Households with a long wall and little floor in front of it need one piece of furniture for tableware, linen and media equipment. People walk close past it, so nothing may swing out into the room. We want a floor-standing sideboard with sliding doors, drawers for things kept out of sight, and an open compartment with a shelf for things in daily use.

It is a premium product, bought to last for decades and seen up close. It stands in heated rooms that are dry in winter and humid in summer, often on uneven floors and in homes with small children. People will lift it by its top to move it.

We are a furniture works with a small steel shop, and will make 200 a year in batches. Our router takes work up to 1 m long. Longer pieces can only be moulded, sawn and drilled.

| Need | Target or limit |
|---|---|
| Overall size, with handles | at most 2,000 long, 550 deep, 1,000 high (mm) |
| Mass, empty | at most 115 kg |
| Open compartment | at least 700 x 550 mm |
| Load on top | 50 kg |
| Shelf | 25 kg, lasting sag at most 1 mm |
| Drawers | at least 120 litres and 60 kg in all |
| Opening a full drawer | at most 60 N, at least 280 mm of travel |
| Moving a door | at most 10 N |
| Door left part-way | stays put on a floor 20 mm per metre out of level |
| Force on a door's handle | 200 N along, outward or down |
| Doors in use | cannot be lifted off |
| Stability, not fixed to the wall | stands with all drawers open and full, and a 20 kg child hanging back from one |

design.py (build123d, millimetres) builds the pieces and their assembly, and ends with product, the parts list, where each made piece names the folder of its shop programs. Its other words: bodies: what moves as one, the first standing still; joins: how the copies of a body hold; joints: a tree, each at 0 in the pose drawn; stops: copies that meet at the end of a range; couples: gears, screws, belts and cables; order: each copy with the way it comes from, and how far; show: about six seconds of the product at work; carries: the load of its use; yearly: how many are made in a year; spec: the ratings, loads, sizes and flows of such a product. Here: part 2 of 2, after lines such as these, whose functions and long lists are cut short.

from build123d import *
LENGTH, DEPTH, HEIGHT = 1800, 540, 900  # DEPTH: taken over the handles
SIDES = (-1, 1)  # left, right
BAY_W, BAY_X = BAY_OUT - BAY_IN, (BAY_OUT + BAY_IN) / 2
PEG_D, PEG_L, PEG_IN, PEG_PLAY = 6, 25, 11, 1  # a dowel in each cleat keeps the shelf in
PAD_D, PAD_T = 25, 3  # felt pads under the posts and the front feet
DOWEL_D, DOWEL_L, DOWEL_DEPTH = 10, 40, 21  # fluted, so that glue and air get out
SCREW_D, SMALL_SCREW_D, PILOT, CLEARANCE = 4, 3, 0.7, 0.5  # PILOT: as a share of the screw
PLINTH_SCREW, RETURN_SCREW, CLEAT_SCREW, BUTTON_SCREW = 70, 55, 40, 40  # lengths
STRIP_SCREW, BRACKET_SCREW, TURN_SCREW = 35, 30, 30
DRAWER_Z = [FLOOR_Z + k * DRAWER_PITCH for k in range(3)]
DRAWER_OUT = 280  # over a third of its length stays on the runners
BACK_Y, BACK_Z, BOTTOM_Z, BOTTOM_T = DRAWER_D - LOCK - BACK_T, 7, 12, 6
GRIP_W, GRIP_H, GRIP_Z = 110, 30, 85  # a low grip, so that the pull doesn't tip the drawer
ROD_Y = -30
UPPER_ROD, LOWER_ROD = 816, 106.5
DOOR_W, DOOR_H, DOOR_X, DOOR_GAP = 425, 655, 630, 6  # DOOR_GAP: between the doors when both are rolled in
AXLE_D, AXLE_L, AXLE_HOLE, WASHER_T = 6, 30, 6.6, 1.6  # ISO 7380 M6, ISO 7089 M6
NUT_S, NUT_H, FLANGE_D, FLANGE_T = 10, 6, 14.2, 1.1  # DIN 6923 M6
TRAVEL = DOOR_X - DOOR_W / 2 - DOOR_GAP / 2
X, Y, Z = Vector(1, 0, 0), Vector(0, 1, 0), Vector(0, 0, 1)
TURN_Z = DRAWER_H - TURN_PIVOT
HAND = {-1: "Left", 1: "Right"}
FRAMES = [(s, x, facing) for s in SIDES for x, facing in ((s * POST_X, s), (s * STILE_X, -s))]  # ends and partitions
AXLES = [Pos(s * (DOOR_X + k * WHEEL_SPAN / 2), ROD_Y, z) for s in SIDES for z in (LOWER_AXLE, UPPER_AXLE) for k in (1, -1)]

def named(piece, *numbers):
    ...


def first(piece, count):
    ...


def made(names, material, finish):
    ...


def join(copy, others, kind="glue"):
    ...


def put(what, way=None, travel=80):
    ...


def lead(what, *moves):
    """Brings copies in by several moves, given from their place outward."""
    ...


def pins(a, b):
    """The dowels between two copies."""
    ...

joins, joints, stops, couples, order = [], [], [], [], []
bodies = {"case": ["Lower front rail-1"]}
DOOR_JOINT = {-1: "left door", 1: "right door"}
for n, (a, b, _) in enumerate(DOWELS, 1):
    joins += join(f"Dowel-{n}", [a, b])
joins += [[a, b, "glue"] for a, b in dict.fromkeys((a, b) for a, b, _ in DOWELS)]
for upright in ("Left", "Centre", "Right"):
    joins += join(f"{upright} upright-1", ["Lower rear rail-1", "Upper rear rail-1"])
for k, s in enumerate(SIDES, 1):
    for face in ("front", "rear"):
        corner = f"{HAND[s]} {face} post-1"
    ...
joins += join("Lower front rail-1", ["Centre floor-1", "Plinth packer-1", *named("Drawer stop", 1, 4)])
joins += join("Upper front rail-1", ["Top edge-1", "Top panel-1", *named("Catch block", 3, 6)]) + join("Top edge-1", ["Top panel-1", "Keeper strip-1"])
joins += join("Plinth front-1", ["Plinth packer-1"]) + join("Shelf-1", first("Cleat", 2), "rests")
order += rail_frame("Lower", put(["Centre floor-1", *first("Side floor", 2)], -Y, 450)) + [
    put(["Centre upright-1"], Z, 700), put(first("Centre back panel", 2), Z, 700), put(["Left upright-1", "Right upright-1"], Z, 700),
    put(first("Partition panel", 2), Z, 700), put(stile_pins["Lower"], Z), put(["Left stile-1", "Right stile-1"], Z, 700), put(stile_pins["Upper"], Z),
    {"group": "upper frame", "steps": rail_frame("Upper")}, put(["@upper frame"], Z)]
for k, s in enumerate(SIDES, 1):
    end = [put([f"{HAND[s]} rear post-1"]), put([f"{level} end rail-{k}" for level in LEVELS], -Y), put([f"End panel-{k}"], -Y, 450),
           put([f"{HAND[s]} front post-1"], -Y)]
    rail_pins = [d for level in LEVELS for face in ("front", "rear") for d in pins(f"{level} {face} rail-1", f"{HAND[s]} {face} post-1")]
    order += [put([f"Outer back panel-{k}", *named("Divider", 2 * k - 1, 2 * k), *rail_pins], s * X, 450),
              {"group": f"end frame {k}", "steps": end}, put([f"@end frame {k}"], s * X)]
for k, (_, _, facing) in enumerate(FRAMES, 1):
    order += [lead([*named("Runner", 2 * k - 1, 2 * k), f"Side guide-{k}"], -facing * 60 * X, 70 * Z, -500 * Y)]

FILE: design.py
order += [
    put(first("Drawer stop", 6), -Y), lead(first("Catch block", 6), 10 * Y, -60 * Z, -200 * Y), put(first("Anti-tilt strip", 4), Z, 120),
    put(["Plinth packer-1"], -Y), put(["Plinth front-1"], -Y), put(["Left foot-1", "Right foot-1"], -Y),
    lead(first("Plinth screw", 4), 80 * Y, -120 * Z), put(first("Cleat", 2), -Y, 500), put(first("Shelf peg", 2), Z, 450)]

for k, s in enumerate(SIDES, 1):
    order += [put([f"{HAND[s]} return-1"], s * X), lead(named("Return screw", 2 * k - 1, 2 * k), -s * 70 * X, -80 * Z),
              lead(named("Cleat screw", 2 * k - 1, 2 * k), -s * 50 * X, -500 * Y),
              lead(named("Strip screw", 4 * k - 3, 4 * k - 2), -s * 50 * X, 100 * Z), lead(named("Strip screw", 4 * k - 1, 4 * k), s * 50 * X, 100 * Z)]

# The top is glued up, dowelled onto the case and buttoned down; the shelf is lowered over its pegs
top = [put(["Top edge-1"]), put(["Top panel-1"], Y), put(["Keeper strip-1"], -Z)]
for k, s in enumerate(SIDES, 1):
    end = f"{HAND[s]} top end-1"
    top += [put(pins("Top edge-1", end), s * X + Y), put([end], s * X + Y)]
    order += [put(pins(f"Upper end rail-{k}", end), Z)]
order += [put(first("Floor pad", 6), -Z, 20), {"group": "top", "steps": top}, put(["@top"], Z), lead(["Shelf-1"], 20 * Z, -500 * Y)]
for k, (_, _, facing) in enumerate(FRAMES, 1):
    order += [lead(named("Button", 2 * k - 1, 2 * k), -facing * 40 * X, -100 * Z, -500 * Y)]
order += [lead(first("Button screw", 8), -110 * Z, -500 * Y)]

# Drawers: their sides and all that they run on are rubbed with paraffin wax, and one that is tight is eased with a plane.
way_in = (-60 * Y, (GRIP_Z - TURN_Z) * Z, -440 * Y)
for n, (s, level) in enumerate([(s, level) for s in SIDES for level in range(3)], 1):
    drawer, sides, ends = f"drawer {n}", named("Drawer side", 2 * n - 1, 2 * n), [f"Drawer front-{n}", f"Drawer back-{n}"]
    pivot = {"at": [s * BAY_X, BACK_Y, DRAWER_Z[level] + TURN_Z], "axis": [0, 1, 0]}
    bodies[drawer] = sides + ends + [f"Drawer bottom-{n}", f"Turn screw-{n}"]
    bodies[f"turn button {n}"] = [f"Turn button-{n}"]
    joins += join(sides[0], ends) + join(sides[1], ends) + join(f"Drawer bottom-{n}", ends + sides)
    joins += join(f"Turn screw-{n}", ends[1:])  # its thread is locked with epoxy
    joints += [{"name": drawer, "type": "slide", "on": "case", "moves": drawer, "at": [s * BAY_X, 0, DRAWER_Z[level]], "axis": [0, -1, 0],
                "range": [0, DRAWER_OUT], "after": {DOOR_JOINT[s]: TRAVEL}},
               {"name": f"turn button {n}", "type": "hinge", "on": drawer, "moves": f"turn button {n}", **pivot,
                "holds_by": [f"Turn screw-{n}", f"Turn button-{n}"]}]
    stops += [{"joint": drawer, "at": 0, "between": [ends[0], f"Drawer stop-{n}"]},
              {"joint": drawer, "at": DRAWER_OUT, "between": [f"Turn button-{n}", f"Catch block-{n}"]}]
    order += [{"group": drawer, "steps": [put(sides[:1]), put(ends, X), put([f"Drawer bottom-{n}"], X, 450), put(sides[1:], X)]},
              put([f"@{drawer}"], -Y, 500), {**lead([f"Turn button-{n}"], *way_in), "turn": {**pivot, "angle": 90}}, lead([f"Turn screw-{n}"], *way_in)]

# Tracks: the brackets are TIG-welded to the rods in a jig, the stops behind the rod; the buffers are glued in after coating
for k in (1, 2):
    rod, wraps, plain = f"Track rod-{k}", named("Stop bracket", *range(4 * k - 3, 4 * k + 1)), named("Track bracket", 2 * k - 1, 2 * k)
    buffers = named("Buffer", *range(4 * k - 3, 4 * k + 1))
    joins += join(rod, wraps + plain, "weld") + [[*pair, "glue"] for pair in zip(buffers, wraps)]
    order += [{"group": f"track {k}", "steps": [put([rod]), lead(wraps + plain, -10 * Y, -40 * Z), lead(buffers[1:3], -40 * X, -40 * Y),
                                                lead(buffers[::3], 40 * X, -40 * Y)]}, put([f"@track {k}"], -Y)]
order += [put(first("Bracket screw", 12), -Y)]

# Doors: TIG-welded, the sheet stitched to the frame and tacked to the bars.
# A door is stood on blocks on the plinth; each wheel, with its spacer in its bore, is rolled along the rod into its hanger or fork
for k, s in enumerate(SIDES, 1):
    door, wheels = DOOR_JOINT[s], range(4 * k - 3, 4 * k + 1)
    stiles, rails, bars = (named(piece, 2 * k - 1, 2 * k) for piece in ("Door stile", "Door rail", "Cross bar"))
    upright, sheet, handle = f"Upright bar-{k}", f"Door sheet-{k}", f"Handle-{k}"
    hangers = named("Lower fork", 2 * k - 1, 2 * k) + named("Hanger", 2 * k - 1, 2 * k)
    bodies[door] = stiles + rails + bars + hangers + [upright, sheet, handle]
    for j in (0, 1):
        joins += join(rails[j], [*stiles, upright, sheet, *hangers[2 * j:2 * j + 2]], "weld") + join(bars[j], [stiles[j], upright], "weld")
    joins += join(sheet, stiles + bars + [upright], "weld") + join(handle, stiles[1:], "weld")
    joints += [{"name": door, "type": "slide", "on": "case", "moves": door, "at": [s * DOOR_X, ROD_Y, UPPER_ROD], "axis": [-s, 0, 0], "range": [0, TRAVEL]}]
    stops += [{"joint": door, "at": at, "between": [hangers[2 + j], f"Buffer-{2 * k + 3 + j}"]} for j, at in enumerate((0, TRAVEL))]
    order += [{"group": door, "steps": [put(rails[:1]), put(stiles, -Y), put(rails[1:], Z), put([upright], -Y), put(bars, -Y), put([sheet], Y),
                                        put(hangers[:2], -Z), put(hangers[2:], Z), put([handle], -Y)]}, put([f"@{door}"], -Y)]
    for n in wheels:
        wheel = f"wheel {n}"
        bodies[door] += [f"Spacer-{n}", f"Axle bolt-{n}", f"Washer-{n}", f"Lock nut-{n}"]
        bodies[wheel] = [f"Wheel-{n}"]
        joints += [{"name": wheel, "type": "hinge", "on": door, "moves": wheel, "at": tuple(AXLES[n - 1].position), "axis": [0, 1, 0]}]
        if n in wheels[2:]:
            couples += [{"follows": wheel, "drive": door, "between": [f"Wheel-{n}", "Track rod-2"], "friction": True}]
        along = -s * (400 if n % 2 else 130) * X
        order += [{"group": wheel, "steps": [put([f"Wheel-{n}"]), put([f"Spacer-{n}"], -Y, 20)]},
                  lead([f"@{wheel}"], along, 8 * Z, -80 * Y), put([f"Washer-{n}"], -Y), put([f"Axle bolt-{n}"], -Y),
                  lead([f"Lock nut-{n}"], 11 * Y, along, -80 * Y)]

product = {
    "name": "Teak sideboard with rolling steel doors",
    "yearly": 200,

    "pieces": {
        **made("Top edge, Left top end, Right top end, Top panel, Button, Left front post, Right front post, Left rear post, Right rear post, "
               "Left stile, Right stile, Left upright, Right upright, Centre upright, Upper front rail, Lower front rail, Upper rear rail, "
               "Lower rear rail, Upper end rail, Lower end rail, Upper partition rail, Lower partition rail, End panel, Partition panel, "
               "Centre back panel, Outer back panel, Centre floor, Shelf, Cleat, Plinth front, Plinth packer, Left return, Right return, "
               "Left foot, Right foot, Drawer stop, Catch block, Drawer front, Drawer back, Turn button, Keeper strip", "teak", "teak"),
        **made("Side floor, Divider, Runner, Side guide, Anti-tilt strip, Drawer side", "teak", "waxed teak"),
        **made("Drawer bottom", "plywood", "teak"),
        **made("Track rod, Stop bracket, Track bracket", "structural steel S355", "black paint"),
        **made("Door stile, Door rail, Upright bar, Cross bar, Handle, Hanger, Lower fork", "mild steel S235", "black paint"),
        **made("Door sheet", "steel DC01", "black paint"),
        **made("Wheel", "acetal (POM)", "black plastic"),
        **made("Spacer", "free-cutting steel 11SMnPb30", "blackened steel"),
        **made("Buffer", "rubber NBR", "black rubber"),
        "Axle bolt": {"bought": f"ISO7380 M{AXLE_D}x{AXLE_L}", "finish": "blackened steel"},
        "Washer": {"bought": f"ISO7089 M{AXLE_D}", "finish": "blackened steel"},
        "Lock nut": {"bought": "serrated flange nut M6, class 8, zinc plated, DIN 6923", "material": "steel, class 8", "finish": "zinc steel", "grams": 3.8,
                     "threads": [{"male": False, "d": AXLE_D, "pitch": 1, "from": [0, 0, 0], "to": [0, 0, NUT_H]}]},
        "Dowel": {"bought": f"wood dowel {DOWEL_D} x {DOWEL_L}, beech, fluted", "material": "beech", "finish": "beech", "grams": 2.1},
        "Shelf peg": {"bought": f"wood dowel {PEG_D} x {PEG_L}, beech, fluted", "material": "beech", "finish": "beech", "grams": 0.5},
        **{f"{name} screw": {"bought": f"WOOD {SCREW_D}x{length}", "finish": "blackened steel"} for name, length in (
            ("Plinth", PLINTH_SCREW), ("Return", RETURN_SCREW), ("Cleat", CLEAT_SCREW), ("Strip", STRIP_SCREW), ("Button", BUTTON_SCREW), ("Bracket", BRACKET_SCREW))},
        "Turn screw": {"bought": f"WOOD {SMALL_SCREW_D}x{TURN_SCREW}", "finish": "blackened steel"},
        "Floor pad": {"bought": f"self-adhesive felt pad {PAD_D} x {PAD_T}", "material": "felt", "finish": "dark brown felt", "grams": 1},
    },
    "bodies": bodies,
    "joins": joins,
    "joints": joints,
    "stops": stops,
    "couples": couples,
    "order": order,
    "show": [
        {"move": {"left door": TRAVEL, "right door": TRAVEL}, "seconds": 1.8},
        {"move": {"drawer 3": DRAWER_OUT, "drawer 5": DRAWER_OUT}, "seconds": 1.2},
        {"move": {"drawer 3": 0, "drawer 5": 0}, "seconds": 1.2},
        {"move": {"left door": 0, "right door": 0}, "seconds": 1.8},
    ],
    "carries": [{"on": ["Top panel-1"], "newtons": 500}, {"on": ["Shelf-1"], "newtons": 250}, {"on": first("Drawer bottom", 6), "newtons": 600}],
    "spec": {"size": [LENGTH, DEPTH, HEIGHT], "loads": [{"on": "Handle-1", "newtons": 200, "way": tuple(way)} for way in (-X, -Y, -Z)]},
}
